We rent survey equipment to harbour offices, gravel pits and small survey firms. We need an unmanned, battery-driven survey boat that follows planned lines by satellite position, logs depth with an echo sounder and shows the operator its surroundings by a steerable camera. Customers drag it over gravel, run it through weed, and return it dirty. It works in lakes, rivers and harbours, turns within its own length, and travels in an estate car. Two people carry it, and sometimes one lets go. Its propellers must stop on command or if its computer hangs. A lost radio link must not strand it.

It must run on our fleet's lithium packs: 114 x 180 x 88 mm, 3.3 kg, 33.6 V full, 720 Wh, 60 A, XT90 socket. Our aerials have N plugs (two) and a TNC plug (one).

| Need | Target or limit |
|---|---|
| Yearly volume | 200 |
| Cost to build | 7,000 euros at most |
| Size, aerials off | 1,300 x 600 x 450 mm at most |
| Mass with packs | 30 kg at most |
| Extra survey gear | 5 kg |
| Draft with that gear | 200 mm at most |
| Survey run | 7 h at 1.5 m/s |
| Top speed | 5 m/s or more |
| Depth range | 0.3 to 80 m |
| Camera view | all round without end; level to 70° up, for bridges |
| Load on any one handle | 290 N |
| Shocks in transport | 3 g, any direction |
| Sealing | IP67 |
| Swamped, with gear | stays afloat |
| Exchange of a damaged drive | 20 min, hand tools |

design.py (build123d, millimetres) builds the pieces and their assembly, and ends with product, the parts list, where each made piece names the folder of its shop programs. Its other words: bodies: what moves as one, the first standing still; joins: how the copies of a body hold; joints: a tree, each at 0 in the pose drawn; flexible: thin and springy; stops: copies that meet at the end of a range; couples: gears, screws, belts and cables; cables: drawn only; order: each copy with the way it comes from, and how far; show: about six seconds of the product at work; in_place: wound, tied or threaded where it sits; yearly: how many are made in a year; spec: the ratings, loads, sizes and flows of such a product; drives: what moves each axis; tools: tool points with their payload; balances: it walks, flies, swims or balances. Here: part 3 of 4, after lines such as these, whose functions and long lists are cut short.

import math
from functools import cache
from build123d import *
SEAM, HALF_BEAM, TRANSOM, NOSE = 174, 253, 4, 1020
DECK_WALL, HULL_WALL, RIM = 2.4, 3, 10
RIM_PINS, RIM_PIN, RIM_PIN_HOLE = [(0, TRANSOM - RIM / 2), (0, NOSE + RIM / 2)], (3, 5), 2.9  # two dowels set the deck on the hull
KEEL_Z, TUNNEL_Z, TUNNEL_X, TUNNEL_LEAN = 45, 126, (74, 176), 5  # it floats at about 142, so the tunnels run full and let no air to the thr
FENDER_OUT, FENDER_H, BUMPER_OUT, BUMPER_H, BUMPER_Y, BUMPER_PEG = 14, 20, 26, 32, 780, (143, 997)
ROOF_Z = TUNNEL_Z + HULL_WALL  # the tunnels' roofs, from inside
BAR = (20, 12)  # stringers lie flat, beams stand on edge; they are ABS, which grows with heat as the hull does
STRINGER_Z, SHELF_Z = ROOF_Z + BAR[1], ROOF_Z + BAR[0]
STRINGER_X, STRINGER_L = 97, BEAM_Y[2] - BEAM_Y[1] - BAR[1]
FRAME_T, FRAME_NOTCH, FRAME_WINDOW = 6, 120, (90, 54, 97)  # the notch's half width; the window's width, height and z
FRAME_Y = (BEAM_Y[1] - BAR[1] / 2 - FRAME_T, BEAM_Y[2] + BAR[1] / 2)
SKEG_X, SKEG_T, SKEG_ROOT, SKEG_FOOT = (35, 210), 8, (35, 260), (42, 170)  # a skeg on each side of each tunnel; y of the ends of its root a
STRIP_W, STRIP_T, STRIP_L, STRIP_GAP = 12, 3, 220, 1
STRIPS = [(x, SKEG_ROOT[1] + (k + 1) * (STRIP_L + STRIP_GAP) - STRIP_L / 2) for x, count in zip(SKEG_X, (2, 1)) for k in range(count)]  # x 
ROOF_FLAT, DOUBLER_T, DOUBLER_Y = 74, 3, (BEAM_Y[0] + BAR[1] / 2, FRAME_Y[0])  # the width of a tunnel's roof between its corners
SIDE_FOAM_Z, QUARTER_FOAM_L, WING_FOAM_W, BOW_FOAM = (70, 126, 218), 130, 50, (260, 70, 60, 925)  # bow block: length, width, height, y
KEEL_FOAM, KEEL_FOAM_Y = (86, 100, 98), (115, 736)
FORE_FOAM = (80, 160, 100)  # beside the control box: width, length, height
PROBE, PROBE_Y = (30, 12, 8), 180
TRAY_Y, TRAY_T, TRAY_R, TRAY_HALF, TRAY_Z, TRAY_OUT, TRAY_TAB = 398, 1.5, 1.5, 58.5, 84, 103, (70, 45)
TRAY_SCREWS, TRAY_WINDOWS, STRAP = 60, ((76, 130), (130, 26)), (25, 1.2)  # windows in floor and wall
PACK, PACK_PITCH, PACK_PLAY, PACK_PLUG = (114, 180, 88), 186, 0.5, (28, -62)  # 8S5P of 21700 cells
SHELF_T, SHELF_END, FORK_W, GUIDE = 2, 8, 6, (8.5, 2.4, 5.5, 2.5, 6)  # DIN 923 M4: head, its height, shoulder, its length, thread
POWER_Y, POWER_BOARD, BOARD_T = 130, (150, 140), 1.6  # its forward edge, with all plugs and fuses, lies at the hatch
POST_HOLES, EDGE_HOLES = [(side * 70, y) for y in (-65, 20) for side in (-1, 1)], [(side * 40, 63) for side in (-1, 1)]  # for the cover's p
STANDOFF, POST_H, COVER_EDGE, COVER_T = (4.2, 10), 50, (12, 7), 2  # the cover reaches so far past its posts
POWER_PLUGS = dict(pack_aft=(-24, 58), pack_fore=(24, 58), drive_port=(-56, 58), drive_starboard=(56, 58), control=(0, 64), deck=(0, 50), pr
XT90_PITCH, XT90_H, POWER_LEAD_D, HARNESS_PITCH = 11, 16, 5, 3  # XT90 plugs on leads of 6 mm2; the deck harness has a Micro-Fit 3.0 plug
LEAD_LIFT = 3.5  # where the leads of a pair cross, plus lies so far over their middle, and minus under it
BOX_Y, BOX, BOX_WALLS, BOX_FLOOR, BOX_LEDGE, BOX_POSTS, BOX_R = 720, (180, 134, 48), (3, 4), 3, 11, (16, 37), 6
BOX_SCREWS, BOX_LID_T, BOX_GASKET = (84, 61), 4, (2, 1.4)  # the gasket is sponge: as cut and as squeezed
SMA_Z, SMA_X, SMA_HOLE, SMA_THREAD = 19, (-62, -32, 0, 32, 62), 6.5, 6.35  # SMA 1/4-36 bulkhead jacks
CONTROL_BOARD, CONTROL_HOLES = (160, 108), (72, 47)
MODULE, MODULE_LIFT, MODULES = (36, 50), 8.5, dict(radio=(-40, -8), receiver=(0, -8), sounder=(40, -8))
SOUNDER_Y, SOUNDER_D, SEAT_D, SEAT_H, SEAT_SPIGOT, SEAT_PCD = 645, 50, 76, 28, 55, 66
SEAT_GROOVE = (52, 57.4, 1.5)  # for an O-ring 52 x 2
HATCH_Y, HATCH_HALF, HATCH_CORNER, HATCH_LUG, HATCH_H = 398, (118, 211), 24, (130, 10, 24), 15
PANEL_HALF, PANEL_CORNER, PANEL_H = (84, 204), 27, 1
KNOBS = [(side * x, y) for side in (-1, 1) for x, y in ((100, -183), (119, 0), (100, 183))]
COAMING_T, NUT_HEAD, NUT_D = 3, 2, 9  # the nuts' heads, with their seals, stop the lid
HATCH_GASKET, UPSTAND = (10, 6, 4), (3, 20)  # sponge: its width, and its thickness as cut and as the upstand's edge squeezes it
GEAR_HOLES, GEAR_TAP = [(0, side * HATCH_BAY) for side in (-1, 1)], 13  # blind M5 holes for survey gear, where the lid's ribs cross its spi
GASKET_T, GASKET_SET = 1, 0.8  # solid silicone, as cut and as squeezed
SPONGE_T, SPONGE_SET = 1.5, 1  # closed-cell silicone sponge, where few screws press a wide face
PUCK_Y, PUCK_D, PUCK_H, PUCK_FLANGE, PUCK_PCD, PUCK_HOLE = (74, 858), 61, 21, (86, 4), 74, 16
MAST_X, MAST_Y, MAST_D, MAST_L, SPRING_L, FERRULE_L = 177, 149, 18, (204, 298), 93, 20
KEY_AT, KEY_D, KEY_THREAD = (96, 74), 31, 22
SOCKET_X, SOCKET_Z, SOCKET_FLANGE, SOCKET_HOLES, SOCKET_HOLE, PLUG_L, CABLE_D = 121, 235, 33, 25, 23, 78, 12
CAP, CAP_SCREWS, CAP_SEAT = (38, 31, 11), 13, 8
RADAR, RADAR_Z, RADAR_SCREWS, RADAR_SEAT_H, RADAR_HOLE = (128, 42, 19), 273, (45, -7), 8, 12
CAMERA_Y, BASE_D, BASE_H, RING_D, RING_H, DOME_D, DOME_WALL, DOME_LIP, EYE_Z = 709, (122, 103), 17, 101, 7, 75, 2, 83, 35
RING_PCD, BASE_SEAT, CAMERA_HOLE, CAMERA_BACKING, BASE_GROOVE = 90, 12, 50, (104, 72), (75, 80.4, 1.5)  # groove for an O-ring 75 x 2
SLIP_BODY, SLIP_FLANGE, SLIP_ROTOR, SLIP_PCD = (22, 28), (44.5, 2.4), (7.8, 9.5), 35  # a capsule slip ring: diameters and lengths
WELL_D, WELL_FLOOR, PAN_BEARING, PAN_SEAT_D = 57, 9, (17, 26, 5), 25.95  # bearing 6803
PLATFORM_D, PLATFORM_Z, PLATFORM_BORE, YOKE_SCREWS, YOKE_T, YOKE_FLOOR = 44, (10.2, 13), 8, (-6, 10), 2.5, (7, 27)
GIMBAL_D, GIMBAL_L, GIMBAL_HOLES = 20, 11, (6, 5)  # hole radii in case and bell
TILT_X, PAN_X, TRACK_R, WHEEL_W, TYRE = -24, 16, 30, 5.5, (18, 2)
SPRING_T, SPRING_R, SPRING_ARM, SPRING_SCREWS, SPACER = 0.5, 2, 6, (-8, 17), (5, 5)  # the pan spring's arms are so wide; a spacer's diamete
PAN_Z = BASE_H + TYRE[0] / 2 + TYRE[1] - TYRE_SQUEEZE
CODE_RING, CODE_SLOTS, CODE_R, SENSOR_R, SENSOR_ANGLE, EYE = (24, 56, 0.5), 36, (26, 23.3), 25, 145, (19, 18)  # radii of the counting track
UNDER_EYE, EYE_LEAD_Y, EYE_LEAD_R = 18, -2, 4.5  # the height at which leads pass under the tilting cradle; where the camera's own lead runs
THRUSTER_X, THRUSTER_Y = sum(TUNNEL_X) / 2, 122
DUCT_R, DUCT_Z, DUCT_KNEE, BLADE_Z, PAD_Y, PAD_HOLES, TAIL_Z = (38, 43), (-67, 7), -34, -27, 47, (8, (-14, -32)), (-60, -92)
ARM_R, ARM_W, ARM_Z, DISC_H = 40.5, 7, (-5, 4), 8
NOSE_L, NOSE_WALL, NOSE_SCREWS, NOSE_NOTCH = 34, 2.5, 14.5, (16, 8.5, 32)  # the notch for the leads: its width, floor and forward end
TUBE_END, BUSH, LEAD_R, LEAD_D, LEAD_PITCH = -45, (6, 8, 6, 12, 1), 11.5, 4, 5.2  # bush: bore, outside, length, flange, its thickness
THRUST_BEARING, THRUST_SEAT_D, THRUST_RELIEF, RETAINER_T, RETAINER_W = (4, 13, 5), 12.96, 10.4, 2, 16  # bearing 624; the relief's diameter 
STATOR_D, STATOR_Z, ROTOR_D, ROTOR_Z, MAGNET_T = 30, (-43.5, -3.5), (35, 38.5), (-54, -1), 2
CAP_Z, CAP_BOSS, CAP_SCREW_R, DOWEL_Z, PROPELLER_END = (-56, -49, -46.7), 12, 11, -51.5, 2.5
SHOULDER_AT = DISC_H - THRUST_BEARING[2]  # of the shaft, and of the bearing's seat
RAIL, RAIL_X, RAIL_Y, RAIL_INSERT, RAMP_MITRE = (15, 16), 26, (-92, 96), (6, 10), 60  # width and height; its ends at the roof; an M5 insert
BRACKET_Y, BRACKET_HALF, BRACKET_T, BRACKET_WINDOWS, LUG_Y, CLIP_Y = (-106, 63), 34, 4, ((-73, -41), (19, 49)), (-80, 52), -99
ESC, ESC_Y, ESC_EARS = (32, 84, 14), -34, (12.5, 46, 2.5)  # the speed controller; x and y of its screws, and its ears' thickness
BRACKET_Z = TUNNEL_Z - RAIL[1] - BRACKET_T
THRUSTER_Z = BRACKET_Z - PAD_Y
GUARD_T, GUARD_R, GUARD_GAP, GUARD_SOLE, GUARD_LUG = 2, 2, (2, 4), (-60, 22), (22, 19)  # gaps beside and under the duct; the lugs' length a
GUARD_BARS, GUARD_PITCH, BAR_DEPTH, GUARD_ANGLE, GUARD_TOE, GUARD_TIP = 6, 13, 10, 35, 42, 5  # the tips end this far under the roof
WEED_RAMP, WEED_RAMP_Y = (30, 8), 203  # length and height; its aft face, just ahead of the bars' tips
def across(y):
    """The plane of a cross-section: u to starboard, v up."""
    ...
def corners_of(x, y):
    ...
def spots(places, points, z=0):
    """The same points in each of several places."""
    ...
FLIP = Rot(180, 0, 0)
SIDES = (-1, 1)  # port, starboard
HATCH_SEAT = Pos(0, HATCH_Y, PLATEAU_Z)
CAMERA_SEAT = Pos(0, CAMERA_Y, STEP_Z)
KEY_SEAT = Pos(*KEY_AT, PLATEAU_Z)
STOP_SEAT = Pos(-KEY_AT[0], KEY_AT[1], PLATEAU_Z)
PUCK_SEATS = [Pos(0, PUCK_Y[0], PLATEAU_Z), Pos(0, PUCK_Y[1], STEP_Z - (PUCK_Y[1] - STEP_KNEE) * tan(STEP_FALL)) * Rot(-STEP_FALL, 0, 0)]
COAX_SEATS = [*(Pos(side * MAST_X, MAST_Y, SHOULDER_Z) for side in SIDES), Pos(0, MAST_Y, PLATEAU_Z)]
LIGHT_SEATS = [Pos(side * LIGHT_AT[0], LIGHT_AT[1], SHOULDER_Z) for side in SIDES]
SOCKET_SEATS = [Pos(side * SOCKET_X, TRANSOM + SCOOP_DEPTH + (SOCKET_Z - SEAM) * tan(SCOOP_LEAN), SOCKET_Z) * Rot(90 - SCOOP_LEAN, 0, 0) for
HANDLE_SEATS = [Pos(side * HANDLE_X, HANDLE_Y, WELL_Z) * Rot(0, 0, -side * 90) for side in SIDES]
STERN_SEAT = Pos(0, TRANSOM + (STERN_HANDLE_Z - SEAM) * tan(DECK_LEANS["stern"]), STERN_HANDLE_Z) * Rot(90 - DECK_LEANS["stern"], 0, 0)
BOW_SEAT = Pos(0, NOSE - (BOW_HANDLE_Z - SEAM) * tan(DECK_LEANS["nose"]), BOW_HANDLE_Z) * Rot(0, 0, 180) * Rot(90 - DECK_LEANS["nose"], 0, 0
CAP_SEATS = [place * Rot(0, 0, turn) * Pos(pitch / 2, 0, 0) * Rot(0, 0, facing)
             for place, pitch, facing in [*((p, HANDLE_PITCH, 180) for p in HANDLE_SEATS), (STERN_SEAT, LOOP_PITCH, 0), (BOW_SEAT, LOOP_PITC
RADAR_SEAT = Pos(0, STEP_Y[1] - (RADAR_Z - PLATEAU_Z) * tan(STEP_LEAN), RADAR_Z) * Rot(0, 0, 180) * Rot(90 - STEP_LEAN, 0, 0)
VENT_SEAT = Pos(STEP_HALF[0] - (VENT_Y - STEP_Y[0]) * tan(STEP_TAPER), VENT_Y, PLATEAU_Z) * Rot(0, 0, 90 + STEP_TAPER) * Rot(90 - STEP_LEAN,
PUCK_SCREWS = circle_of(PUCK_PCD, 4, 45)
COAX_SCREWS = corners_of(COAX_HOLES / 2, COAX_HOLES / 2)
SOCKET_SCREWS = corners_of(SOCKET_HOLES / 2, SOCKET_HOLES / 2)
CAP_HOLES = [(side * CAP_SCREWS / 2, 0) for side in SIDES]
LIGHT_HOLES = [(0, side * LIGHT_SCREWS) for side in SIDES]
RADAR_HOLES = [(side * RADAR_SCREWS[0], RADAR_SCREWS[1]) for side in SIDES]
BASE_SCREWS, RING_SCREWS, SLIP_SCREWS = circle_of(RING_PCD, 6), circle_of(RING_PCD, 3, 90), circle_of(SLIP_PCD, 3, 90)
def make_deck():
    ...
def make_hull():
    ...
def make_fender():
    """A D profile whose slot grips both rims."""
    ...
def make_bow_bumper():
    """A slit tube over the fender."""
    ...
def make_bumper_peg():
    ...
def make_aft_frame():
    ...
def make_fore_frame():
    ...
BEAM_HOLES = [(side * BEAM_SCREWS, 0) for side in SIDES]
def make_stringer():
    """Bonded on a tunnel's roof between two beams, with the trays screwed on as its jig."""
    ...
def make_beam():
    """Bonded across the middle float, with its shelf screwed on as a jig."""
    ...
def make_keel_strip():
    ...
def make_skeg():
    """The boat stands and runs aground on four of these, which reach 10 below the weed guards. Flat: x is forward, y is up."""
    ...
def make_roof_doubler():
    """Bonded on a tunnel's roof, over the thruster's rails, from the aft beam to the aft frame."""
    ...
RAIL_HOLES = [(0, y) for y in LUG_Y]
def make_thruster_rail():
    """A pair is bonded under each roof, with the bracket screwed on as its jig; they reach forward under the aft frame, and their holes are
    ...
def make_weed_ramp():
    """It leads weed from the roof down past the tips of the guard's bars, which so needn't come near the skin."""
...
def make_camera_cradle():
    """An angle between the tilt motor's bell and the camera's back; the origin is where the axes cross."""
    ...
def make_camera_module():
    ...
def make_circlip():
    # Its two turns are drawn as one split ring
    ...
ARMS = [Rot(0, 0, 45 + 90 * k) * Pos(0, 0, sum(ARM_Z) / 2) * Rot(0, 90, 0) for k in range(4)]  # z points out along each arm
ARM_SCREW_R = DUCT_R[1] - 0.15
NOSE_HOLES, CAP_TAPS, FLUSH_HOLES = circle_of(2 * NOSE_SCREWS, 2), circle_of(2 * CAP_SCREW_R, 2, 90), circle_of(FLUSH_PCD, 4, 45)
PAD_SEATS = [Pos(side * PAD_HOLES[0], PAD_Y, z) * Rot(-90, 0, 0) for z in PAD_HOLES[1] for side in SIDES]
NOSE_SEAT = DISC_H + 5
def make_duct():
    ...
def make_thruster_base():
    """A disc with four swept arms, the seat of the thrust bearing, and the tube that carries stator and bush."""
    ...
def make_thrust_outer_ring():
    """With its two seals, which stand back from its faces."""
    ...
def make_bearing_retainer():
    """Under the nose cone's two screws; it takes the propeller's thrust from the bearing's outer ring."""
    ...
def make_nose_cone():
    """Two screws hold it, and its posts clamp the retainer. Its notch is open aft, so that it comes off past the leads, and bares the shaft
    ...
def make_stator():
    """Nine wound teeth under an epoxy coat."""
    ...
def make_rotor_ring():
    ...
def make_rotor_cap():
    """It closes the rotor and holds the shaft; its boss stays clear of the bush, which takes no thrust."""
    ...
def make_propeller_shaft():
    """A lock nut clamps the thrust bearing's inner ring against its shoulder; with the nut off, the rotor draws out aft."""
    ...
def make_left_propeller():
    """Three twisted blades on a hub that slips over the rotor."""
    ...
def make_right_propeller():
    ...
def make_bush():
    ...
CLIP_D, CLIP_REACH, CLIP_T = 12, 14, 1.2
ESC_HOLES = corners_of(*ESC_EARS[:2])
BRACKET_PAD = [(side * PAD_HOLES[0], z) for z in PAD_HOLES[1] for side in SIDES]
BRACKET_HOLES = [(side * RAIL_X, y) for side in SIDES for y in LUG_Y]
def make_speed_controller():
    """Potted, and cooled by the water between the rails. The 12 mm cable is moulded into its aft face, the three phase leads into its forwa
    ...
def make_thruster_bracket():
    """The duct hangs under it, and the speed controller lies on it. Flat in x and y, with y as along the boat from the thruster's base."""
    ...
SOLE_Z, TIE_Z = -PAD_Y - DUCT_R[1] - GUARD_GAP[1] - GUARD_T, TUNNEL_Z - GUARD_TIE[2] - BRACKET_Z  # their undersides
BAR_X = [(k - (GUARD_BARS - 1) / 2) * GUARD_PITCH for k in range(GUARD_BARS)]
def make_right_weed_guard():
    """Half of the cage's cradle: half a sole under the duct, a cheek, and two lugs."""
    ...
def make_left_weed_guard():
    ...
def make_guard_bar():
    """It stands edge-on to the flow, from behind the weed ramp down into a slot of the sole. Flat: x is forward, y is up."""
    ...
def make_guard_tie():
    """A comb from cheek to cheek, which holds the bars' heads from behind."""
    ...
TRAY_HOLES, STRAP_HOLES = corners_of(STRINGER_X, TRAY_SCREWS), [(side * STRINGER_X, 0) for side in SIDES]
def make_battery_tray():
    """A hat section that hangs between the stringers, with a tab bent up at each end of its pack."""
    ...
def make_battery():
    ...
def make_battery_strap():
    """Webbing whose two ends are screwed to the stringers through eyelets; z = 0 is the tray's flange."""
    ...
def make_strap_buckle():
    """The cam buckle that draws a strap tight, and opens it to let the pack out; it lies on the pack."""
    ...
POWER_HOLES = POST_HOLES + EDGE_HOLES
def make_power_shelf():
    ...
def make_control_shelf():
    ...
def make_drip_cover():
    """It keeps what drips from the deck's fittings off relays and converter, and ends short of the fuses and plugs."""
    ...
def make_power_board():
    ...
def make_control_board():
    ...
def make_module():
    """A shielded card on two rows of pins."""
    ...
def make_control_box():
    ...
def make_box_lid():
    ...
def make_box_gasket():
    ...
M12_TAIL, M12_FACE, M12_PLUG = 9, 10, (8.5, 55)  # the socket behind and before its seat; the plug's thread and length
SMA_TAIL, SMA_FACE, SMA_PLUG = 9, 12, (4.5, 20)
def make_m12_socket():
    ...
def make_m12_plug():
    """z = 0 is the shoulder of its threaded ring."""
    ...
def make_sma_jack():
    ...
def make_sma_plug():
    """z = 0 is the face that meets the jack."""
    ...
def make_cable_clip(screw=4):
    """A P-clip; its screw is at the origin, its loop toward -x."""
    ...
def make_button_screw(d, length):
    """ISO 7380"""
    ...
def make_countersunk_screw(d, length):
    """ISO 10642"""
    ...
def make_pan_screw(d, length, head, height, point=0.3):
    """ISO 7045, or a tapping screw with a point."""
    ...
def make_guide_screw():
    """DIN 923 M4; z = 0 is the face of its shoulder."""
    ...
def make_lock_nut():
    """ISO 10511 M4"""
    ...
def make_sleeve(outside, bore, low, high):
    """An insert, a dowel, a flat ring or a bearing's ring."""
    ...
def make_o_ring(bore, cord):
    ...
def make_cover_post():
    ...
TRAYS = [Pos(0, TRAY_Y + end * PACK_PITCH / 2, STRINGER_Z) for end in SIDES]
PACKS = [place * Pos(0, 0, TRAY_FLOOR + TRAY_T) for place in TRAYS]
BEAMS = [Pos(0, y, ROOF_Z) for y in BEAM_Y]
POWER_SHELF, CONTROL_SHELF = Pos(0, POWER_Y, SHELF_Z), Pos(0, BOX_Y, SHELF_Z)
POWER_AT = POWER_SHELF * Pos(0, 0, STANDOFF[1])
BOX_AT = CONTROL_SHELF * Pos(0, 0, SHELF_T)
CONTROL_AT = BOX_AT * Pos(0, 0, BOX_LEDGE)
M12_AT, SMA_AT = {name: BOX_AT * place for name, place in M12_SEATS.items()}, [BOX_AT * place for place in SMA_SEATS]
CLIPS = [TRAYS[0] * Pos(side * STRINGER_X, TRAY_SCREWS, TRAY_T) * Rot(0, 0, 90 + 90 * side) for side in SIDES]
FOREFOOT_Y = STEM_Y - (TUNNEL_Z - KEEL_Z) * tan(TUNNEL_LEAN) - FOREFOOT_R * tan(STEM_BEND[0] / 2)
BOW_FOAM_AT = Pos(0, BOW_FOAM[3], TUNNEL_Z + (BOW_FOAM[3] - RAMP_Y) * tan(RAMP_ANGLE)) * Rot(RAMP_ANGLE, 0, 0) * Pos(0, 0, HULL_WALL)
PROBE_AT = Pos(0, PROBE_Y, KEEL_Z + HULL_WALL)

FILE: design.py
SEAT_AT = Pos(0, SOUNDER_Y, KEEL_Z + HULL_WALL)
LID_AT = HATCH_SEAT * Pos(0, 0, COAMING_T + NUT_HEAD)
INSIDE = Pos(0, 0, -DECK_WALL) * FLIP  # from a seat to the deck's inner face
ON_GASKET, ON_SPONGE = Pos(0, 0, GASKET_SET), Pos(0, 0, SPONGE_SET)
COAX_TOPS = [place * ON_GASKET * Pos(0, 0, 4) for place in COAX_SEATS]
CAMERA_AT = CAMERA_SEAT * ON_SPONGE
EYE_AT = CAMERA_AT * Pos(0, 0, EYE_Z)
ALONG_X = Location(Plane.YZ)
TILT_MOTOR, PAN_MOTOR = CAMERA_AT * Pos(TILT_X, 0, EYE_Z) * ALONG_X, CAMERA_AT * Pos(PAN_X, 0, PAN_Z) * ALONG_X
PAN_SENSOR = CAMERA_AT * Rot(0, 0, SENSOR_ANGLE) * Pos(SENSOR_R, 0, PLATFORM_Z[1])
WHEEL_AT = PAN_MOTOR * Pos(0, 0, GIMBAL_L)
THRUSTERS = [Location(Plane((side * THRUSTER_X, THRUSTER_Y, THRUSTER_Z), (-1, 0, 0), (0, 1, 0))) for side in SIDES]
BRACKETS = [Pos(side * THRUSTER_X, THRUSTER_Y, BRACKET_Z) for side in SIDES]
RAILS = [place * Pos(side * RAIL_X, 0, BRACKET_T) for place in BRACKETS for side in SIDES]
CONTROLLERS = [place * Pos(0, ESC_Y, BRACKET_T) for place in BRACKETS]
THRUSTER_CLIPS = [place * Pos(CLIP_REACH, CLIP_Y, BRACKET_T) for place in BRACKETS]

if __name__ == "__main__":
    deck, hull = make_deck(), make_hull()
    stringer, beam, keel_strip, skeg, peg, rim_pin = make_stringer(), make_beam(), make_keel_strip(), make_skeg(), make_bumper_peg(), make_sleeve(RIM_PIN[0], 0, 0, RIM_PIN[1])
    side_foam, quarter_foam, wing_foam, fore_foam, keel_foam = make_side_foam(), make_quarter_foam(), make_wing_foam(), make_fore_foam(), make_keel_foam()
    tray, battery, strap, esc, module, clip = make_battery_tray(), make_battery(), make_battery_strap(), make_speed_controller(), make_module(), make_cable_clip()
    rail, weed_ramp, doubler, standoff, post = make_thruster_rail(), make_weed_ramp(), make_roof_doubler(), make_sleeve(STANDOFF[0], 3, 0, STANDOFF[1]), make_cover_post()
    m12_socket, m12_nut, m12_plug, sma_jack, sma_nut, sma_plug = make_m12_socket(), panel_nut(16, 19, 3), make_m12_plug(), make_sma_jack(), panel_nut(SMA_THREAD, 8, 2), make_sma_plug()
    rivet_nut, knob, puck, puck_backing = make_rivet_nut(), make_star_knob(), make_satellite_antenna(), make_antenna_backing()
    coax_gasket, coax_backing, n_socket, mast_spring = make_coax_gasket(), make_coax_backing(), make_n_socket(), make_mast_spring()
    light, lens, socket, socket_gasket, socket_backing, plug = make_light_housing(), make_light_lens(), make_thruster_socket(), make_socket_gasket(), make_socket_backing(), make_thruster_plug()
    side_handle, cap, cap_backing, case, bell = make_side_handle(), make_handle_cap(), make_handle_backing(), make_gimbal_case(), make_gimbal_bell()
    duct, base, nose, stator, rotor, rotor_cap = make_duct(), make_thruster_base(), make_nose_cone(), make_stator(), make_rotor_ring(), make_rotor_cap()
    shaft, shaft_nut, bush, bracket = make_propeller_shaft(), make_lock_nut(), make_bush(), make_thruster_bracket()
    thrust_outer, thrust_inner = make_thrust_outer_ring(), make_sleeve(6.9, THRUST_BEARING[0], 0, THRUST_BEARING[2])
    left_guard, right_guard, buckle = make_left_weed_guard(), make_right_weed_guard(), make_strap_buckle()
    retainer, guard_bar, guard_tie = make_bearing_retainer(), make_guard_bar(), make_guard_tie()
    button = {size: make_button_screw(*size) for size in ((3, 6), (3, 8), (3, 10), (3, 12), (3, 16), (3, 20), (4, 10), (4, 12), (4, 16), (5, 12))}
    sunk = {size: make_countersunk_screw(*size) for size in ((2, 6), (2, 8), (3, 8), (3, 12), (3, 16))}
    pan_screw, tapping_screw = {length: make_pan_screw(2, length, 4, 1.6) for length in (3, 5, 8)}, make_pan_screw(2.9, 9.5, 5.5, 2.4, 2.3)
    puck_gasket, light_gasket, cap_gasket, ferrule = make_antenna_gasket(), make_light_gasket(), make_handle_gasket(), make_mast_ferrule()
    key_gasket, key_nut = make_key_gasket(), panel_nut(KEY_THREAD, 26, 4)
    guide, thruster_clip, light_backing = make_guide_screw(), make_cable_clip(3), make_light_backing()
    short_insert, long_insert, dowel = make_sleeve(4, 3, -4, 0), make_sleeve(4, 3, -6, 0), make_sleeve(2, 0, 0, 6)
    rail_insert, spacer = make_sleeve(RAIL_INSERT[0], 5, -RAIL_INSERT[1], 0), make_sleeve(SPACER[0], 2.2, 0, SPACER[1])
    bearing_at = CAMERA_AT * Pos(0, 0, WELL_FLOOR - PAN_BEARING[2])
    assembly = Compound(children=[
        Location() * hull,  # Hull-1
        *[Pos(side * x, y, KEEL_Z - STRIP_T) * keel_strip for x, y in STRIPS for side in SIDES],  # Keel strip
        *[Pos(side * x - SKEG_T / 2, 0, 0) * ALONG_X * skeg for x in SKEG_X for side in SIDES],  # Skeg
        Pos(0, FOREFOOT_Y, KEEL_Z) * make_stem_band(),  # Stem band-1
        *[Pos(*at, SEAM - HULL_WALL) * rim_pin for at in RIM_PINS],  # Rim pin
        *[Pos(side * STRINGER_X, TRAY_Y, ROOF_Z) * stringer for side in SIDES],  # Stringer
        *[place * beam for place in BEAMS],  # Beam
        Location(across(FRAME_Y[0] + FRAME_T)) * make_aft_frame(),  # Aft frame-1
        Location(across(FRAME_Y[1] + FRAME_T)) * make_fore_frame(),  # Fore frame-1
        *[Pos(0, TRAY_Y, 0) * Rot(0, 0, 90 - 90 * side) * side_foam for side in SIDES],  # Side foam
        *[Pos(0, FRAME_Y[0] - QUARTER_FOAM_L / 2, 0) * Rot(0, 0, 90 - 90 * side) * quarter_foam for side in SIDES],  # Quarter foam
        *[Pos(side * (FRAME_NOTCH + WING_FOAM_W / 2), TRAY_Y, ROOF_Z) * wing_foam for side in SIDES],  # Wing foam
        *[Pos(side * (FRAME_NOTCH + FORE_FOAM[0] / 2), FRAME_Y[1] + FRAME_T + 2 + FORE_FOAM[1] / 2, ROOF_Z) * fore_foam for side in SIDES],  # Fore foam
        BOW_FOAM_AT * make_bow_foam(),  # Bow foam-1
        *[Pos(0, y, KEEL_Z + HULL_WALL) * keel_foam for y in KEEL_FOAM_Y],  # Keel foam
        PROBE_AT * make_leak_probe(),  # Leak probe-1
        SEAT_AT * make_transducer_seat(),  # Transducer seat-1
        SEAT_AT * Pos(0, 0, SEAT_H - SEAT_GROOVE[2] + 1) * make_o_ring(SEAT_GROOVE[0], 2),  # Transducer O-ring-1
        SEAT_AT * Pos(0, 0, SEAT_H) * make_transducer(),  # Transducer-1
        *[place * button[3, 12] for place in spots([SEAT_AT], SEAT_SCREWS, SEAT_H + 4)],  # Transducer screw
        *[place * tray for place in TRAYS],  # Battery tray
        *[place * clip for place in CLIPS],  # Cable clip
        *[place * Pos(x, y, TRAY_T + 2 * CLIP_T * (place is TRAYS[0] and y > 0)) * button[4, 12] for place in TRAYS for x, y in TRAY_HOLES],  # Tray screw
        *[place * battery for place in PACKS],  # Battery
        *[place * Pos(0, 0, TRAY_T) * strap for place in TRAYS],  # Battery strap
        *[place * Pos(0, 0, PACK[2]) * buckle for place in PACKS],  # Strap buckle
        *[place * button[4, 12] for place in spots(TRAYS, STRAP_HOLES, TRAY_T + STRAP[1])],  # Strap screw
        *[Pos(side * THRUSTER_X, sum(DOUBLER_Y) / 2, ROOF_Z) * doubler for side in SIDES],  # Roof doubler
        *[place * rail for place in RAILS],  # Thruster rail
        *[place * FLIP * rail_insert for place in spots(RAILS, RAIL_HOLES)],  # Rail insert
        *[Pos(side * THRUSTER_X, THRUSTER_Y + WEED_RAMP_Y, TUNNEL_Z - WEED_RAMP[1]) * weed_ramp for side in SIDES],  # Weed ramp
        *[place * guide for place in spots(BEAMS[::3], BEAM_HOLES, BAR[0])],  # Shelf guide

        *[place * button[4, 12] for place in spots(BEAMS[1:3], BEAM_HOLES, BAR[0] + SHELF_T)],  # Shelf screw
        POWER_SHELF * make_power_shelf(),  # Power shelf-1
        *[place * standoff for place in spots([POWER_SHELF], POWER_HOLES)],  # Standoff
        POWER_AT * make_power_board(),  # Power board-1
        *[place * button[3, 6] for place in spots([POWER_AT], EDGE_HOLES, BOARD_T)],  # Edge screw
        *[place * post for place in spots([POWER_AT], POST_HOLES, BOARD_T)],  # Cover post
        POWER_AT * Pos(0, 0, BOARD_T + POST_H) * make_drip_cover(),  # Drip cover-1
        *[place * button[3, 8] for place in spots([POWER_AT], POST_HOLES, BOARD_T + POST_H + COVER_T)],  # Cover screw
        CONTROL_SHELF * make_control_shelf(),  # Control shelf-1
        BOX_AT * make_control_box(),  # Control box-1
        *[place * FLIP * button[4, 10] for place in spots([CONTROL_SHELF], corners_of(*BOX_SCREWS))],  # Box screw
        *[place * button[3, 6] for place in spots([CONTROL_AT], corners_of(*CONTROL_HOLES), BOARD_T)],  # Board screw
        CONTROL_AT * make_control_board(),  # Control board-1
        CONTROL_AT * Pos(*MODULES["radio"], BOARD_T) * module,  # Radio module-1
        CONTROL_AT * Pos(*MODULES["receiver"], BOARD_T) * module,  # Satellite receiver-1
        CONTROL_AT * Pos(*MODULES["sounder"], BOARD_T) * module,  # Sounder module-1
        M12_AT["Radar"] * m12_socket,  # Radar socket-1
        M12_AT["Radar"] * Pos(0, 0, M12_FACE) * m12_plug,  # Radar plug-1
        M12_AT["Camera"] * m12_socket,  # Camera socket-1
        M12_AT["Camera"] * Pos(0, 0, M12_FACE) * m12_plug,  # Camera plug-1
        M12_AT["Sounder"] * m12_socket,  # Sounder socket-1
        M12_AT["Sounder"] * Pos(0, 0, M12_FACE) * m12_plug,  # Sounder plug-1
        M12_AT["Link"] * m12_socket,  # Link socket-1
        M12_AT["Link"] * Pos(0, 0, M12_FACE) * m12_plug,  # Link plug-1
        *[place * Pos(0, 0, BOX_WALLS[1]) * m12_nut for place in M12_AT.values()],  # Socket nut
        *[place * sma_jack for place in SMA_AT],  # Coax jack
        *[place * Pos(0, 0, BOX_WALLS[1]) * sma_nut for place in SMA_AT],  # Jack nut
        *[place * Pos(0, 0, SMA_FACE) * sma_plug for place in SMA_AT],  # Coax plug
        BOX_AT * Pos(0, 0, BOX[2]) * make_box_gasket(),  # Box gasket-1
        BOX_AT * Pos(0, 0, BOX[2] + BOX_GASKET[1]) * make_box_lid(),  # Box lid-1
        *[place * button[3, 12] for place in spots([BOX_AT], corners_of(*BOX_SCREWS), BOX[2] + BOX_GASKET[1] + BOX_LID_T)],  # Box lid screw
        Location() * deck,  # Deck-1
        Location() * make_fender(),  # Fender-1
        Location() * make_bow_bumper(),  # Bow bumper-1
        *[Pos(side * BUMPER_PEG[0], BUMPER_PEG[1], SEAM + BUMPER_H / 2) * peg for side in SIDES],  # Bumper peg
        HATCH_SEAT * make_coaming(),  # Coaming-1
        *[place * rivet_nut for place in spots([HATCH_SEAT], KNOBS, COAMING_T)],  # Rivet nut
        HATCH_SEAT * Pos(0, 0, GASKET_Z - HATCH_GASKET[2] - UPSTAND[1]) * make_hatch_upstand(),  # Hatch upstand-1
        HATCH_SEAT * Pos(0, 0, GASKET_Z - HATCH_GASKET[1]) * make_hatch_gasket(),  # Hatch gasket-1
        LID_AT * make_hatch_lid(),  # Hatch lid-1
        *[place * button[5, 12] for place in spots([LID_AT], GEAR_HOLES, HATCH_H + PANEL_H)],  # Gear screw
        *[place * knob for place in spots([LID_AT], KNOBS, HATCH_H)],  # Star knob
        *[place * puck_gasket for place in PUCK_SEATS],  # Antenna gasket
        *[place * ON_SPONGE * puck for place in PUCK_SEATS],  # Satellite antenna
        *[place * INSIDE * puck_backing for place in PUCK_SEATS],  # Antenna backing
        *[place * sunk[3, 12] for place in spots(PUCK_SEATS, PUCK_SCREWS, SPONGE_SET + PUCK_FLANGE[1])],  # Antenna screw
        *[place * coax_gasket for place in COAX_SEATS],  # Coax gasket
        *[place * INSIDE * coax_backing for place in COAX_SEATS],  # Coax backing
        *[place * ON_GASKET * n_socket for place in COAX_SEATS[:2]],  # N socket
        COAX_SEATS[2] * ON_GASKET * make_tnc_socket(),  # TNC socket-1
        *[place * button[3, 10] for place in spots(COAX_SEATS, COAX_SCREWS, GASKET_SET + 2)],  # Coax screw
        *[place * mast_spring for place in COAX_TOPS[:2]],  # Mast spring
        *[place * Pos(0, 0, SPRING_L) * ferrule for place in COAX_TOPS[:2]],  # Mast ferrule
        COAX_TOPS[0] * Pos(0, 0, SPRING_L) * make_short_mast(),  # Short mast-1
        COAX_TOPS[1] * Pos(0, 0, SPRING_L) * make_long_mast(),  # Long mast-1
        COAX_TOPS[2] * make_whip_plug(),  # Whip plug-1
        COAX_TOPS[2] * make_whip(),  # Whip-1
        *[place * light_gasket for place in LIGHT_SEATS],  # Light gasket
        LIGHT_SEATS[0] * ON_SPONGE * light,  # Port light-1
        LIGHT_SEATS[0] * ON_SPONGE * lens,  # Red lens-1
        LIGHT_SEATS[1] * ON_SPONGE * light,  # Starboard light-1
        LIGHT_SEATS[1] * ON_SPONGE * lens,  # Green lens-1
        *[place * INSIDE * light_backing for place in LIGHT_SEATS],  # Light backing
        *[place * button[3, 12] for place in spots(LIGHT_SEATS, LIGHT_HOLES, SPONGE_SET + LIGHT_SEAT)],  # Light screw
        *[place * key_gasket for place in (KEY_SEAT, STOP_SEAT)],  # Key gasket
        KEY_SEAT * ON_GASKET * make_power_key(),  # Power key-1
        STOP_SEAT * ON_GASKET * make_stop_button(),  # Stop button-1
        *[place * INSIDE * key_nut for place in (KEY_SEAT, STOP_SEAT)],  # Key nut
        VENT_SEAT * make_vent_gasket(),  # Vent gasket-1
        VENT_SEAT * ON_GASKET * make_vent(),  # Vent-1
        VENT_SEAT * INSIDE * panel_nut(8, 11, 3),  # Vent nut-1
        RADAR_SEAT * make_radar_gasket(),  # Radar gasket-1
        RADAR_SEAT * ON_SPONGE * make_radar(),  # Radar-1
        RADAR_SEAT * Pos(0, RADAR_SCREWS[1]) * INSIDE * make_radar_backing(),  # Radar backing-1
        *[place * button[3, 16] for place in spots([RADAR_SEAT], RADAR_HOLES, SPONGE_SET + RADAR_SEAT_H)],  # Radar screw
        *[place * socket_gasket for place in SOCKET_SEATS],  # Socket gasket
        *[place * INSIDE * socket_backing for place in SOCKET_SEATS],  # Socket backing
        *[place * ON_GASKET * socket for place in SOCKET_SEATS],  # Thruster socket
        *[place * button[3, 10] for place in spots(SOCKET_SEATS, SOCKET_SCREWS, GASKET_SET + 3)],  # Socket screw
        *[place * ON_GASKET * Pos(0, 0, 6) * plug for place in SOCKET_SEATS],  # Thruster plug
        *[place * cap_gasket for place in CAP_SEATS],  # Handle gasket
        *[place * ON_GASKET * side_handle for place in HANDLE_SEATS],  # Side handle
        STERN_SEAT * ON_GASKET * make_stern_handle(),  # Stern handle-1
        BOW_SEAT * ON_GASKET * make_bow_handle(),  # Bow handle-1
        *[place * ON_GASKET * cap for place in CAP_SEATS],  # Handle cap
        *[place * INSIDE * cap_backing for place in CAP_SEATS],  # Handle backing
        *[place * button[4, 16] for place in spots(CAP_SEATS, CAP_HOLES, GASKET_SET + CAP_SEAT)],  # Handle screw
        CAMERA_SEAT * make_camera_gasket(),  # Camera gasket-1
        CAMERA_AT * make_camera_base(),  # Camera base-1
        CAMERA_SEAT * INSIDE * make_camera_backing(),  # Camera backing-1
        *[place * button[3, 20] for place in spots([CAMERA_AT], BASE_SCREWS, BASE_SEAT)],  # Camera screw
        CAMERA_AT * make_slip_ring_case(),  # Slip ring case-1
        CAMERA_AT * make_slip_ring_rotor(),  # Slip ring rotor-1
        *[place * FLIP * button[3, 10] for place in spots([CAMERA_AT], SLIP_SCREWS, -SLIP_FLANGE[1])],  # Slip ring screw
        CAMERA_AT * Pos(0, 0, WELL_FLOOR) * make_code_ring(),  # Code ring-1
        bearing_at * make_sleeve(PAN_BEARING[1], 20, 0, PAN_BEARING[2]),  # Pan bearing outer ring-1
        bearing_at * make_sleeve(19.9, PAN_BEARING[0], 0, PAN_BEARING[2]),  # Pan bearing inner ring-1
        CAMERA_AT * make_pan_platform(),  # Pan platform-1
        CAMERA_AT * Pos(0, 0, CLIP_Z + 0.05) * make_circlip(),  # Circlip-1
        CAMERA_AT * make_camera_yoke(),  # Camera yoke-1
        *[place * pan_screw[5] for place in spots([CAMERA_AT], YOKE_HOLES, PLATFORM_Z[1] + YOKE_T)],  # Yoke screw
        *[place * spacer for place in spots([CAMERA_AT], SPRING_HOLES, PLATFORM_Z[1])],  # Leaf spacer
        CAMERA_AT * make_pan_spring(),  # Pan spring-1
        *[place * pan_screw[8] for place in spots([CAMERA_AT], SPRING_HOLES, SPRING_Z + SPRING_T)],  # Leaf screw
        PAN_SENSOR * make_pan_sensor(),  # Pan sensor-1
        PAN_MOTOR * case,  # Pan motor stator-1
        PAN_MOTOR * bell,  # Pan motor rotor-1
        TILT_MOTOR * case,  # Tilt motor stator-1
        TILT_MOTOR * bell,  # Tilt motor rotor-1
        *[place * FLIP * pan_screw[3] for place in spots([PAN_MOTOR], CASE_HOLES, -SPRING_T)],  # Pan motor screw
        *[place * FLIP * pan_screw[5] for place in spots([TILT_MOTOR], CASE_HOLES, -YOKE_T)],  # Motor screw
        WHEEL_AT * make_pan_wheel(),  # Pan wheel-1
        WHEEL_AT * Pos(0, 0, TYRE_Z) * make_o_ring(*TYRE),  # Pan tyre-1
        *[place * sunk[2, 8] for place in spots([WHEEL_AT], BELL_HOLES, WHEEL_W)],  # Wheel screw
        EYE_AT * make_camera_cradle(),  # Camera cradle-1
        *[place * sunk[2, 6] for place in spots([TILT_MOTOR], BELL_HOLES, GIMBAL_L + 3)],  # Cradle screw
        EYE_AT * make_camera_module(),  # Camera module-1
        *[EYE_AT * Pos(side * EYE_SCREWS, EYE_BACK - YOKE_T, 0) * Rot(90, 0, 0) * pan_screw[5] for side in SIDES],  # Module screw
        CAMERA_AT * Pos(0, 0, BASE_H - BASE_GROOVE[2] + 1) * make_o_ring(BASE_GROOVE[0], 2),  # Dome O-ring-1
        CAMERA_AT * Pos(0, 0, BASE_H) * make_dome(),  # Dome-1
        CAMERA_AT * Pos(0, 0, BASE_H) * make_dome_ring(),  # Dome ring-1
        *[place * sunk[3, 16] for place in spots([CAMERA_AT], RING_SCREWS, BASE_H + RING_H)],  # Ring screw
        *[place * duct for place in THRUSTERS],  # Duct
        *[place * pad * short_insert for place in THRUSTERS for pad in PAD_SEATS],  # Pad insert
        *[place * base for place in THRUSTERS],  # Thruster base
        *[place * arm * Pos(0, 0, ARM_SCREW_R) * tapping_screw for place in THRUSTERS for arm in ARMS],  # Arm screw
        *[place * long_insert for place in spots(THRUSTERS, NOSE_HOLES, DISC_H)],  # Nose insert
        *[place * Pos(0, 0, SHOULDER_AT) * thrust_outer for place in THRUSTERS],  # Thrust bearing outer ring
        *[place * Pos(0, 0, SHOULDER_AT) * thrust_inner for place in THRUSTERS],  # Thrust bearing inner ring
        *[place * Pos(0, 0, DISC_H) * retainer for place in THRUSTERS],  # Bearing retainer
        *[place * nose for place in THRUSTERS],  # Nose cone
        *[place * button[3, 10] for place in spots(THRUSTERS, NOSE_HOLES, NOSE_SEAT)],  # Nose screw
        *[place * Pos(0, 0, TUBE_END) * FLIP * bush for place in THRUSTERS],  # Bush
        *[place * stator for place in THRUSTERS],  # Stator
        *[place * rotor for place in THRUSTERS],  # Rotor ring
        *[place * rotor_cap for place in THRUSTERS],  # Rotor cap
        *[place * Pos(ROTOR_D[1] / 2 - 6.2, 0, DOWEL_Z) * ALONG_X * dowel for place in THRUSTERS],  # Rotor pin
        *[place * shaft for place in THRUSTERS],  # Propeller shaft
        *[place * Pos(0, 0, DISC_H) * shaft_nut for place in THRUSTERS],  # Shaft nut
        THRUSTERS[0] * make_left_propeller(),  # Left propeller-1
        THRUSTERS[1] * make_right_propeller(),  # Right propeller-1
        *[place * FLIP * sunk[3, 8] for place in spots(THRUSTERS, CAP_TAPS, CAP_Z[0] - PROPELLER_END)],  # Propeller screw
        *[place * bracket for place in BRACKETS],  # Thruster bracket
        *[place * sunk[3, 8] for place in spots(BRACKETS, BRACKET_PAD, BRACKET_T)],  # Pad screw
        *[place * esc for place in CONTROLLERS],  # Speed controller
        *[place * button[3, 6] for place in spots(CONTROLLERS, ESC_HOLES, ESC_EARS[2])],  # Controller screw
        *[place * thruster_clip for place in THRUSTER_CLIPS],  # Thruster clip
        *[place * Pos(0, 0, 2 * CLIP_T) * button[3, 6] for place in THRUSTER_CLIPS],  # Clip screw
        *[place * left_guard for place in BRACKETS],  # Left weed guard
        *[place * right_guard for place in BRACKETS],  # Right weed guard
        *[place * Pos(x - GUARD_T / 2, 0, 0) * ALONG_X * guard_bar for place in BRACKETS for x in BAR_X],  # Guard bar
        *[place * Pos(0, 0, TIE_Z) * guard_tie for place in BRACKETS],  # Guard tie
        *[place * FLIP * button[5, 12] for place in spots(BRACKETS, BRACKET_HOLES, -GUARD_T)],  # Bracket screw
    ])


# ======== The product

def copies(name, last, first=1):
    return [f"{name}-{k}" for k in range(first, last + 1)]


def share(name, each, k):
    """The copies that belong to the k-th of several like assemblies."""
    return copies(name, each * k, each * (k - 1) + 1)


def point(place, *xyz):
    return [round(v, 2) for v in (place * Pos(*xyz)).position]


def way(place, *xyz):
    """A direction of a place; its z if none is given."""
    return [round(v, 4) for v in (place * Pos(*(xyz or (0, 0, 1)))).position - place.position]


def put(names, towards=(0, 0, 1), travel=30):
    return {"put": names if isinstance(names, list) else [names], "from": list(towards), "travel": travel}


def group(name, first, *steps):
    return {"group": name, "steps": [{"put": [first]}, *steps]}


def made(folder, material, finish):
    return {"folder": folder, "material": material, "finish": finish}


def bought(name, material, finish, grams, *threads, **more):
    return {"bought": name, "material": material, "finish": finish, "grams": grams, **({"threads": list(threads)} if threads else {}), **more}


def thread(male, d, pitch, start, end, at=(0, 0)):
    return {"male": male, "d": d, "pitch": pitch, "from": [*at, start], "to": [*at, end]}


def stainless(size):
    return {"bought": size, "material": "stainless steel 316", "finish": "stainless steel"}


def lead(d, *stations, finish="black rubber"):
    """A cable through (point, direction) on the boat, or (point, direction, body)."""
    return {"d": d, "finish": finish, "through": [[s[2] if len(s) > 2 else "boat", [round(v, 2) for v in s[0]], list(s[1])] for s in stations]}


UPWARD, DOWNWARD, AHEAD, ASTERN, STARBOARD, PORT = (0, 0, 1), (0, 0, -1), (0, 1, 0), (0, -1, 0), (1, 0, 0), (-1, 0, 0)
ALUMINIUM, SHEET, STEEL, SPRING_STEEL = "aluminium 6061-T6", "aluminium 5052-H32", "stainless steel 316", "stainless spring steel 301"
MOTOR = "flooded frameless outrunner motor 30 x 40, 9 slots, 12 magnets, 33.6 V 850 W, 1.2 N m at 5,300 rpm, 1.5 at its peak"
GIMBAL = "micro gimbal servo motor 20 x 11 with magnetic encoder and driver, 12 V 3 W, 0.02 N m, 0.04 at its peak"
WHIP, PORT_LIGHT, STARBOARD_LIGHT = "UHF whip antenna 310 with TNC plug", "LED side light, red, 12 V 1 W, IP67", "LED side light, green, 12 V 1 W, IP67"
BATTERY_STRAP = "nylon webbing strap 25 with cam buckle and two eyelet ends"
BEARING, SLIP_RING = "sealed ball bearing 6803-2RS, 17 x 26 x 5", "capsule slip ring 22 x 28 with flange 44.5, 12 gold contacts, 2 A"
THRUST = "sealed hybrid ball bearing S624-2RS, 4 x 13 x 5, stainless rings and ceramic balls, for water"
M12_CODES = dict(Radar="A, 5 pins", Camera="A, 12 pins", Sounder="D, 4 pins", Link="A, 8 pins")  # no plug fits another's socket
N_PITCH, TNC_PITCH, SMA_PITCH = 1.06, 0.91, 0.71
CASE_TAPS = [thread(False, 2, 0.4, 0, 3.4, at) for at in CASE_HOLES]
BELL_TAPS = [thread(False, 2, 0.4, GIMBAL_L, GIMBAL_L - 3.6, at) for at in BELL_HOLES]


def thruster_steps(k):
    """Bearing, stator, bush, rotor, nut, propeller, nose, duct, bracket and controller; the thruster slides into its cage, and both go up onto the rails."""
    # While the stator's glue cures, a sleeve on a mandrel through bush and bearing holds it central
    place, one = THRUSTERS[k - 1], lambda name: f"{name}-{k}"
    return [group(f"rotor {k}", one("Rotor cap"), put(one("Propeller shaft"), ASTERN, 85), put(one("Rotor ring"), AHEAD, 85), put(one("Rotor pin"), way(place, 1, 0, 0), 10)),
            group(f"duct {k}", one("Duct"), put(share("Pad insert", 4, k), UPWARD, 10)),
            group(f"thruster {k}", one("Thruster base"), put(share("Nose insert", 2, k), AHEAD, 10), put([one("Thrust bearing outer ring"), one("Thrust bearing inner ring")], AHEAD, 10),
                  put(one("Stator"), ASTERN, 55), put(one("Bush"), ASTERN, 10), put(f"@rotor {k}", ASTERN, 75), put(one("Shaft nut"), AHEAD, 12),
                  put(("Left propeller-1", "Right propeller-1")[k - 1], ASTERN, 65), put(share("Propeller screw", 2, k), ASTERN, 12),
                  put(one("Bearing retainer"), AHEAD, 12), put(one("Nose cone"), AHEAD, 12), put(share("Nose screw", 2, k), AHEAD, 40), put(f"@duct {k}", ASTERN, 85),
                  *(put(name, way(place * arm), 16) for name, arm in zip(share("Arm screw", 4, k), ARMS)), put(one("Thruster bracket"), UPWARD, 10), put(share("Pad screw", 4, k), UPWARD, 12),
                  put(one("Speed controller"), UPWARD, 10), put(share("Controller screw", 4, k), UPWARD, 20), put(one("Thruster clip"), UPWARD, 20), put(one("Clip screw"), UPWARD, 16)),
            group(f"guard {k}", one("Left weed guard"), put(one("Right weed guard"), STARBOARD, 10), *(put(name, AHEAD, 40) for name in share("Guard bar", GUARD_BARS, k)), {"put": [one("Guard tie")], "path": [[0, -25, 0], [0, 0, 20]]}, put(f"@thruster {k}", ASTERN, 170)),
            put(f"@guard {k}", DOWNWARD, 130), put(share("Bracket screw", 4, k), DOWNWARD, 20)]


def rail_steps(k):
    return [group(f"rail {k}", f"Thruster rail-{k}", put(share("Rail insert", 2, k), DOWNWARD, 14)), put(f"@rail {k}", DOWNWARD, 90)]


def inward(place):
    return way(place, 0, 0, -1)


CAMERA_STEPS = [
    group("wheel", "Pan wheel-1", {"put": ["Pan tyre-1"], "from": list(STARBOARD), "travel": 8}),
    group("yoke", "Camera yoke-1", put("Pan sensor-1", DOWNWARD, 8)),
    group("pan drive", "Pan spring-1", put(["Pan motor stator-1", "Pan motor rotor-1"], STARBOARD, 12), put(copies("Pan motor screw", 2), PORT, 8),
          put("@wheel", STARBOARD, 10), put(copies("Wheel screw", 2), STARBOARD, 12)),
    group("head", "Camera cradle-1", put(["Tilt motor stator-1", "Tilt motor rotor-1"], PORT, 12), put(copies("Cradle screw", 2), STARBOARD, 10), put("Camera module-1", AHEAD, 25), put(copies("Module screw", 2), ASTERN, 8)),
    group("camera", "Camera base-1", put(["Pan bearing outer ring-1", "Pan bearing inner ring-1"], UPWARD, 16), put("Code ring-1", UPWARD, 12), put("Pan platform-1", UPWARD, 20), put("Circlip-1", DOWNWARD, 8),
          put(["Slip ring case-1", "Slip ring rotor-1"], DOWNWARD, 14), put(copies("Slip ring screw", 3), DOWNWARD, 14),
          put("@yoke", UPWARD, 12), put(copies("Yoke screw", 2), UPWARD, 8), put(copies("Leaf spacer", 2), UPWARD, 12), put("@pan drive", UPWARD, 35), put(copies("Leaf screw", 2), UPWARD, 12),
          put("@head", UPWARD, 25), put(copies("Motor screw", 2), PORT, 8))]

GUARD_HALVES = ("Left weed guard", "Right weed guard")
HULL_FITTINGS = ["Transducer seat-1", "Aft frame-1", "Fore frame-1", *copies("Beam", 4), *copies("Stringer", 2), *copies("Roof doubler", 2)]
UNDER_HULL = [*copies("Skeg", 4), *copies("Keel strip", 6), *copies("Weed ramp", 2)]
FOAM = [*copies("Side foam", 2), *copies("Quarter foam", 2), *copies("Wing foam", 2), *copies("Fore foam", 2), *copies("Keel foam", 2), "Bow foam-1"]

DECK_STEPS = [
    put("Coaming-1"), put(copies("Rivet nut", 6)), put("Hatch upstand-1"),
    *(step for k, place in enumerate(PUCK_SEATS, 1) for step in (put(f"Antenna backing-{k}", inward(place), 10), put(f"Antenna gasket-{k}", way(place)), put(f"Satellite antenna-{k}", way(place), 22), put(share("Antenna screw", 4, k), way(place), 16))),
    put(copies("Coax backing", 3), DOWNWARD, 10), put(copies("Coax gasket", 3)), put([*copies("N socket", 2), "TNC socket-1"]), put(copies("Coax screw", 12), UPWARD, 14),
    put(copies("Light backing", 2), DOWNWARD, 10), put(copies("Light gasket", 2)), put(["Port light-1", "Red lens-1"]), put(["Starboard light-1", "Green lens-1"]), put(copies("Light screw", 4), UPWARD, 20),
    put(copies("Key gasket", 2)), put(["Power key-1", "Stop button-1"]), put(copies("Key nut", 2), DOWNWARD, 26), put("Vent gasket-1", way(VENT_SEAT)), put("Vent-1", way(VENT_SEAT), 12), put("Vent nut-1", inward(VENT_SEAT), 10),
    put("Radar backing-1", inward(RADAR_SEAT), 10), put("Radar gasket-1", way(RADAR_SEAT)), put("Radar-1", way(RADAR_SEAT), 16), put(copies("Radar screw", 2), way(RADAR_SEAT), 30),
    put(copies("Socket backing", 2), inward(SOCKET_SEATS[0]), 10), put(copies("Socket gasket", 2), way(SOCKET_SEATS[0])), put(copies("Thruster socket", 2), way(SOCKET_SEATS[0])), put(copies("Socket screw", 8), way(SOCKET_SEATS[0]), 14),
    *(step for k, (name, place) in enumerate(zip([*copies("Side handle", 2), "Stern handle-1", "Bow handle-1"], [*HANDLE_SEATS, STERN_SEAT, BOW_SEAT]), 1)
      for step in (put(share("Handle backing", 2, k), inward(place), 12), put(share("Handle gasket", 2, k), way(place)), put(name, way(place)), put(share("Handle cap", 2, k), way(place)), put(share("Handle screw", 4, k), way(place), 22))),
    put("Camera backing-1", DOWNWARD, 10), put("Camera gasket-1"), put("@camera", UPWARD, 35), put(copies("Camera screw", 6), UPWARD, 28),
    put("Dome O-ring-1", UPWARD, 40), put("Dome-1", UPWARD, 40), put("Dome ring-1", UPWARD, 60), put(copies("Ring screw", 3), UPWARD, 20)]

# Rails. 33.6 V when full, 28.8 V nominal, two of them, never joined: each pack feeds one drive through XT90 plugs, a 50 A fuse at its inlet and a 50 A DC relay on the power board.
# Plus is the starboard pole of both packs and of both thruster sockets, so that any pack or controller fits either place; the two pairs on the board's port side make a half twist.
# Full throttle at the bollard, 1.1 N m, takes 27 A at 28.8 V and 30 A at 25.6 V. Each controller is set to draw 33 A and give 1.5 N m at most, and falls back to 1.2 N m after 10 s: weed slows a motor, and blows no fuse.
# 12 V, 3 A: a converter on the power board, fed by either pack through a diode, behind a 3 A fuse and the power key. Relay coils hang on it behind the stop button; each light, the control box, the camera and the radar have a resettable fuse.
# 5 V and 3.3 V: regulators on the control board, for the three modules, the pan sensor and the processor.
# Each thruster: power board > two leads > socket > plug and 12 mm cable > speed controller on the thruster's bracket > three phases > stator. Its pulses come by link cable, deck harness, socket and the same 12 mm cable.
# Start: the key wakes only the 12 V. Once the boat is armed by radio, the processor's heartbeat holds ARM high: the controllers' capacitors charge through 220 ohms, and a second later the relays pull in.
# Stop: all relays drop when the stop button is pressed, the key is off, the link cable is broken, or the heartbeat stays away for 0.1 s (a stop command, a hung processor). The processor reads both drives' volts, and so sees a stuck contact.
# The stop button cuts the coils and the capacitors' charging alike: the processor sees both drives' volts fall, or fail to rise after a reset, and disarms, so that the button's release starts nothing.
# Lost radio is no stop, and the heartbeat goes on: the autopilot holds station by satellite for 30 s, and then comes home along its own track. After a reset under way it takes up its stored state and arms again, without radio.
# Camera module, both gimbal motors (each with its own driver and encoder) and the pan sensor: thin leads > slip ring in the pan hub > camera cable > control box.
# Link, camera, radar and transducer: one cable each, with an M12 plug. Both satellite antennas, both masts and the whip: one coaxial cable each, with an SMA plug. All plug into the box's aft wall, at the hatch.
# Key, stop button, both lights and both pulse leads: one deck harness with one latched twelve-pin plug. Leak probe: two cores to a small two-pin plug, and on by the link cable. No signal plug on the power board fits another's socket.
# A cable of several cores, or a coaxial one, is drawn as one strand, and the plugs on the boards and at the deck's fittings are left out
# Each phase lead has a bullet connector in a sealed sleeve, so that controller and stator are changed apart; it isn't drawn

def plug_on(board_at, at, height, dx=0):
    return point(board_at, at[0] + dx, at[1], BOARD_T + height)


def to_harness(column):
    """Forward over the drip cover, and down into a pair of the deck plug's pins; the six columns count from -3 to 2."""
    x, y, z = plug_on(POWER_AT, POWER_PLUGS["deck"], 10, column * HARNESS_PITCH)
    return [((2 * x, y - 34, z + 50), AHEAD), ((x, y, z + 22), DOWNWARD), ((x, y, z), DOWNWARD)]

def thruster_cables(k):
    side, name, socket, motor, esc = SIDES[k], ("port", "starboard")[k], SOCKET_SEATS[k] * ON_GASKET, THRUSTERS[k], CONTROLLERS[k]
    level = CLIP_D / 2 + CLIP_T
    yield lead(CABLE_D, (point(socket, 0, 0, PLUG_L), way(socket)), ((side * 122, -97, 236), (0, -0.45, -0.9)), ((side * 123, -107, 190), DOWNWARD), ((side * 123, -100, 144), (0, 0.33, -0.94)),
               *((point(THRUSTER_CLIPS[k], -CLIP_REACH, y, level), AHEAD) for y in (-85, -6, 6)), (point(esc, 0, -ESC[1] / 2, level), AHEAD))
    for x in (-LEAD_PITCH, 0, LEAD_PITCH):
        yield lead(LEAD_D, *((point(motor, -x, LEAD_R, z), AHEAD) for z in (STATOR_Z[1] + 2.5, DISC_H + 1)), *((point(motor, -x, y, NOSE_NOTCH[2] - 4), UPWARD) for y in (LEAD_R + 17, PAD_Y - 6)),
                   (point(esc, x, ESC[1] / 2, ESC[2] / 2), ASTERN), finish="blue rubber")
    for pole, colour in ((-1, "black rubber"), (1, "red rubber")):
        x, y, z = plug_on(POWER_AT, POWER_PLUGS[f"drive_{name}"], XT90_H, side * pole * XT90_PITCH / 2)
        yield lead(POWER_LEAD_D, (point(socket, pole * 4, -3, -20), inward(socket)), ((side * 104, 100, 221 + pole * LEAD_LIFT), (-side * 0.4, 0.9, 0)), ((x + side * 12, y - 32, z + 48), (-side * 0.5, 0.85, 0)),
                   ((x, y, z + 20), DOWNWARD), ((x, y, z), DOWNWARD), finish=colour)
    yield lead(2, (point(socket, 0, 5, -20), inward(socket)), ((side * 80, 85, 222), (-side * 0.8, 0.6, 0)), *to_harness((-1, 0)[k]))
    yield lead(3, (point(LIGHT_SEATS[k] * ON_SPONGE, 0, 0, -8), DOWNWARD), ((side * 170, 76, 228), (-side, 0.2, 0)), ((side * 104, 84, 232), (-side, 0.2, 0)), ((side * 45, 106, 225), (-side * 0.85, 0.5, -0.1)), *to_harness((-2, 1)[k]))


def battery_cables(k):
    for pole, colour in ((-1, "black rubber"), (1, "red rubber")):
        shift = pole * XT90_PITCH / 2
        start, (x, y, z) = point(PACKS[k], PACK_PLUG[0] + shift, PACK_PLUG[1], PACK[2] + 14), plug_on(POWER_AT, POWER_PLUGS[("pack_aft", "pack_fore")[k]], XT90_H, SIDES[k] * shift)
        over = [(((x + start[0]) / 2, y + 26, z + 44 + pole * LEAD_LIFT), (-0.7, -0.7, 0))], [((46 + shift, 320, 208), ASTERN), ((x + 14, y + 36, z + 50), (-0.4, -0.9, 0))]
        yield lead(POWER_LEAD_D, (start, UPWARD), *over[k], ((x, y, z + 14), DOWNWARD), ((x, y, z), DOWNWARD), finish=colour)


def along_trays(side, dx=0, dz=0):
    """Over the aft frame, through the clip, and up toward the fore frame."""
    x = side * (STRINGER_X + CLIP_REACH) + dx
    return [((x, FRAME_Y[0], SHELF_Z + 9 + dz), (0, 1, -0.2)), ((x, CLIPS[0].position.Y, STRINGER_Z + TRAY_T + CLIP_T + CLIP_D / 2 + dz), AHEAD), ((x, FRAME_Y[1] - 45, SHELF_Z + 9 + dz), AHEAD)]


def m12_end(name):
    return point(M12_AT[name], 0, 0, M12_FACE + M12_PLUG[1] - M12_PLUG[0]), AHEAD


def sma_end(k):
    return point(SMA_AT[k], 0, 0, SMA_FACE + SMA_PLUG[1] - SMA_PLUG[0]), AHEAD


def over_box(name):
    """Aft over the control box, and round into a plug."""
    (x, y, z), _ = m12_end(name)
    return [((x, y + 40, z + 42), ASTERN), ((x, y - 18, z + 20), DOWNWARD), m12_end(name)]


def under_plugs(k):
    """Across the control shelf to the k-th coaxial plug."""
    (x, y, z), _ = sma_end(k)
    return [((x - 18, y - 16 - 3.2 * k, z - 8), STARBOARD), sma_end(k)]


def on_module(name, dx):
    return plug_on(CONTROL_AT, (MODULES[name][0] + dx, MODULES[name][1] - 20), MODULE_LIFT + BOARD_T), DOWNWARD


def coax_stub(k):
    return point(COAX_SEATS[k] * ON_GASKET, 0, 0, -16), DOWNWARD


def to_hub(x, y):
    """Down through the yoke's floor to the slip ring's rotor."""
    return [(point(CAMERA_AT, x, y, z), DOWNWARD, "pan platform") for z in (PLATFORM_Z[1] + 1, SLIP_ROTOR[1])]


def camera_lead():
    """It leaves the module on the tilt axis, so that tilting only twists it, and goes down beside the pan spring and under the cradle."""
    side, y, r = EYE[0] / 2, EYE_LEAD_Y, EYE_LEAD_R
    run = [((side + r, 0, EYE_Z - r), DOWNWARD), ((side + r, y, UNDER_EYE + r), DOWNWARD), ((side, y, UNDER_EYE), PORT), ((r, y, UNDER_EYE), PORT), ((0, y, UNDER_EYE - r), DOWNWARD), ((0, y, SLIP_ROTOR[1]), DOWNWARD)]
    return lead(1.2, (point(EYE_AT, side, 0, 0), STARBOARD, "camera head"), *((point(CAMERA_AT, *at), heading, "pan platform") for at, heading in run))


CABLES = [
    *thruster_cables(0), *thruster_cables(1), *battery_cables(0), *battery_cables(1),
    lead(3, (point(KEY_SEAT * ON_GASKET, 0, 0, -24), DOWNWARD), ((78, 84, 237), (-0.85, 0.5, -0.1)), ((40, 118, 229), (-0.7, 0.7, -0.2)), *to_harness(2)),
    lead(3, (point(STOP_SEAT * ON_GASKET, 0, 0, -24), DOWNWARD), ((-78, 84, 237), (0.85, 0.5, -0.1)), ((-40, 118, 229), (0.7, 0.7, -0.2)), *to_harness(-3)),
    lead(3, (point(PROBE_AT, -PROBE[0] / 2, 0, 5), PORT), ((-52, 180, 87), UPWARD), ((-66, 176, 130), (-0.6, -0.1, 0.8)), ((-94, 172, 170), UPWARD), ((-82, 172, 184), STARBOARD), (plug_on(POWER_AT, POWER_PLUGS["probe"], 6), DOWNWARD)),
    lead(5, (plug_on(POWER_AT, POWER_PLUGS["control"], 7), UPWARD), ((26, 206, 194), (0.97, 0.2, 0)), ((88, 214, 174), (0.6, 0.7, -0.4)), *along_trays(1)[1:], ((76, 580, 182), (-0.9, 0.3, 0.2)), m12_end("Link"), finish="grey rubber"),
    lead(3, coax_stub(0), ((-160, 150, 223), (0.8, 0, -0.6)), *along_trays(-1, -1.8, -1.8), *under_plugs(0)),
    lead(3, coax_stub(1), ((158, 144, 226), PORT), ((100, 136, 238), PORT), ((-80, 132, 238), PORT), ((-112, 152, 206), (-0.4, 0.4, -0.8)), *along_trays(-1, -1.8, 1.8), *under_plugs(1)),
    lead(3, coax_stub(2), ((-40, 150, 240), PORT), ((-104, 160, 206), (-0.4, 0.3, -0.9)), *along_trays(-1, 1.8, 1.8), *under_plugs(2)),
    lead(3, (point(PUCK_SEATS[0] * ON_SPONGE, 0, 0, -16), DOWNWARD), ((-50, 95, 240), (-0.8, 0.6, 0)), ((-108, 122, 236), (-0.6, 0.6, -0.5)), ((-118, 150, 198), (-0.2, 0.6, -0.8)), *along_trays(-1, 1.8, -1.8), *under_plugs(3)),
    lead(3, (point(PUCK_SEATS[1] * ON_SPONGE, 0, 0, -16), inward(PUCK_SEATS[1])), ((40, 810, 234), (0.3, -0.9, -0.2)), ((64, 645, 218), ASTERN), ((64, 610, 192), DOWNWARD), sma_end(4)),
    lead(4, (point(SEAT_AT, 0, 0, SEAT_H + 24), UPWARD), ((38, 626, 122), (0.85, -0.4, 0.3)), ((74, 612, 162), UPWARD), ((52, 590, 216), (-0.9, -0.4, 0)), ((18, 582, 202), (-0.3, 0, -0.9)), m12_end("Sounder")),
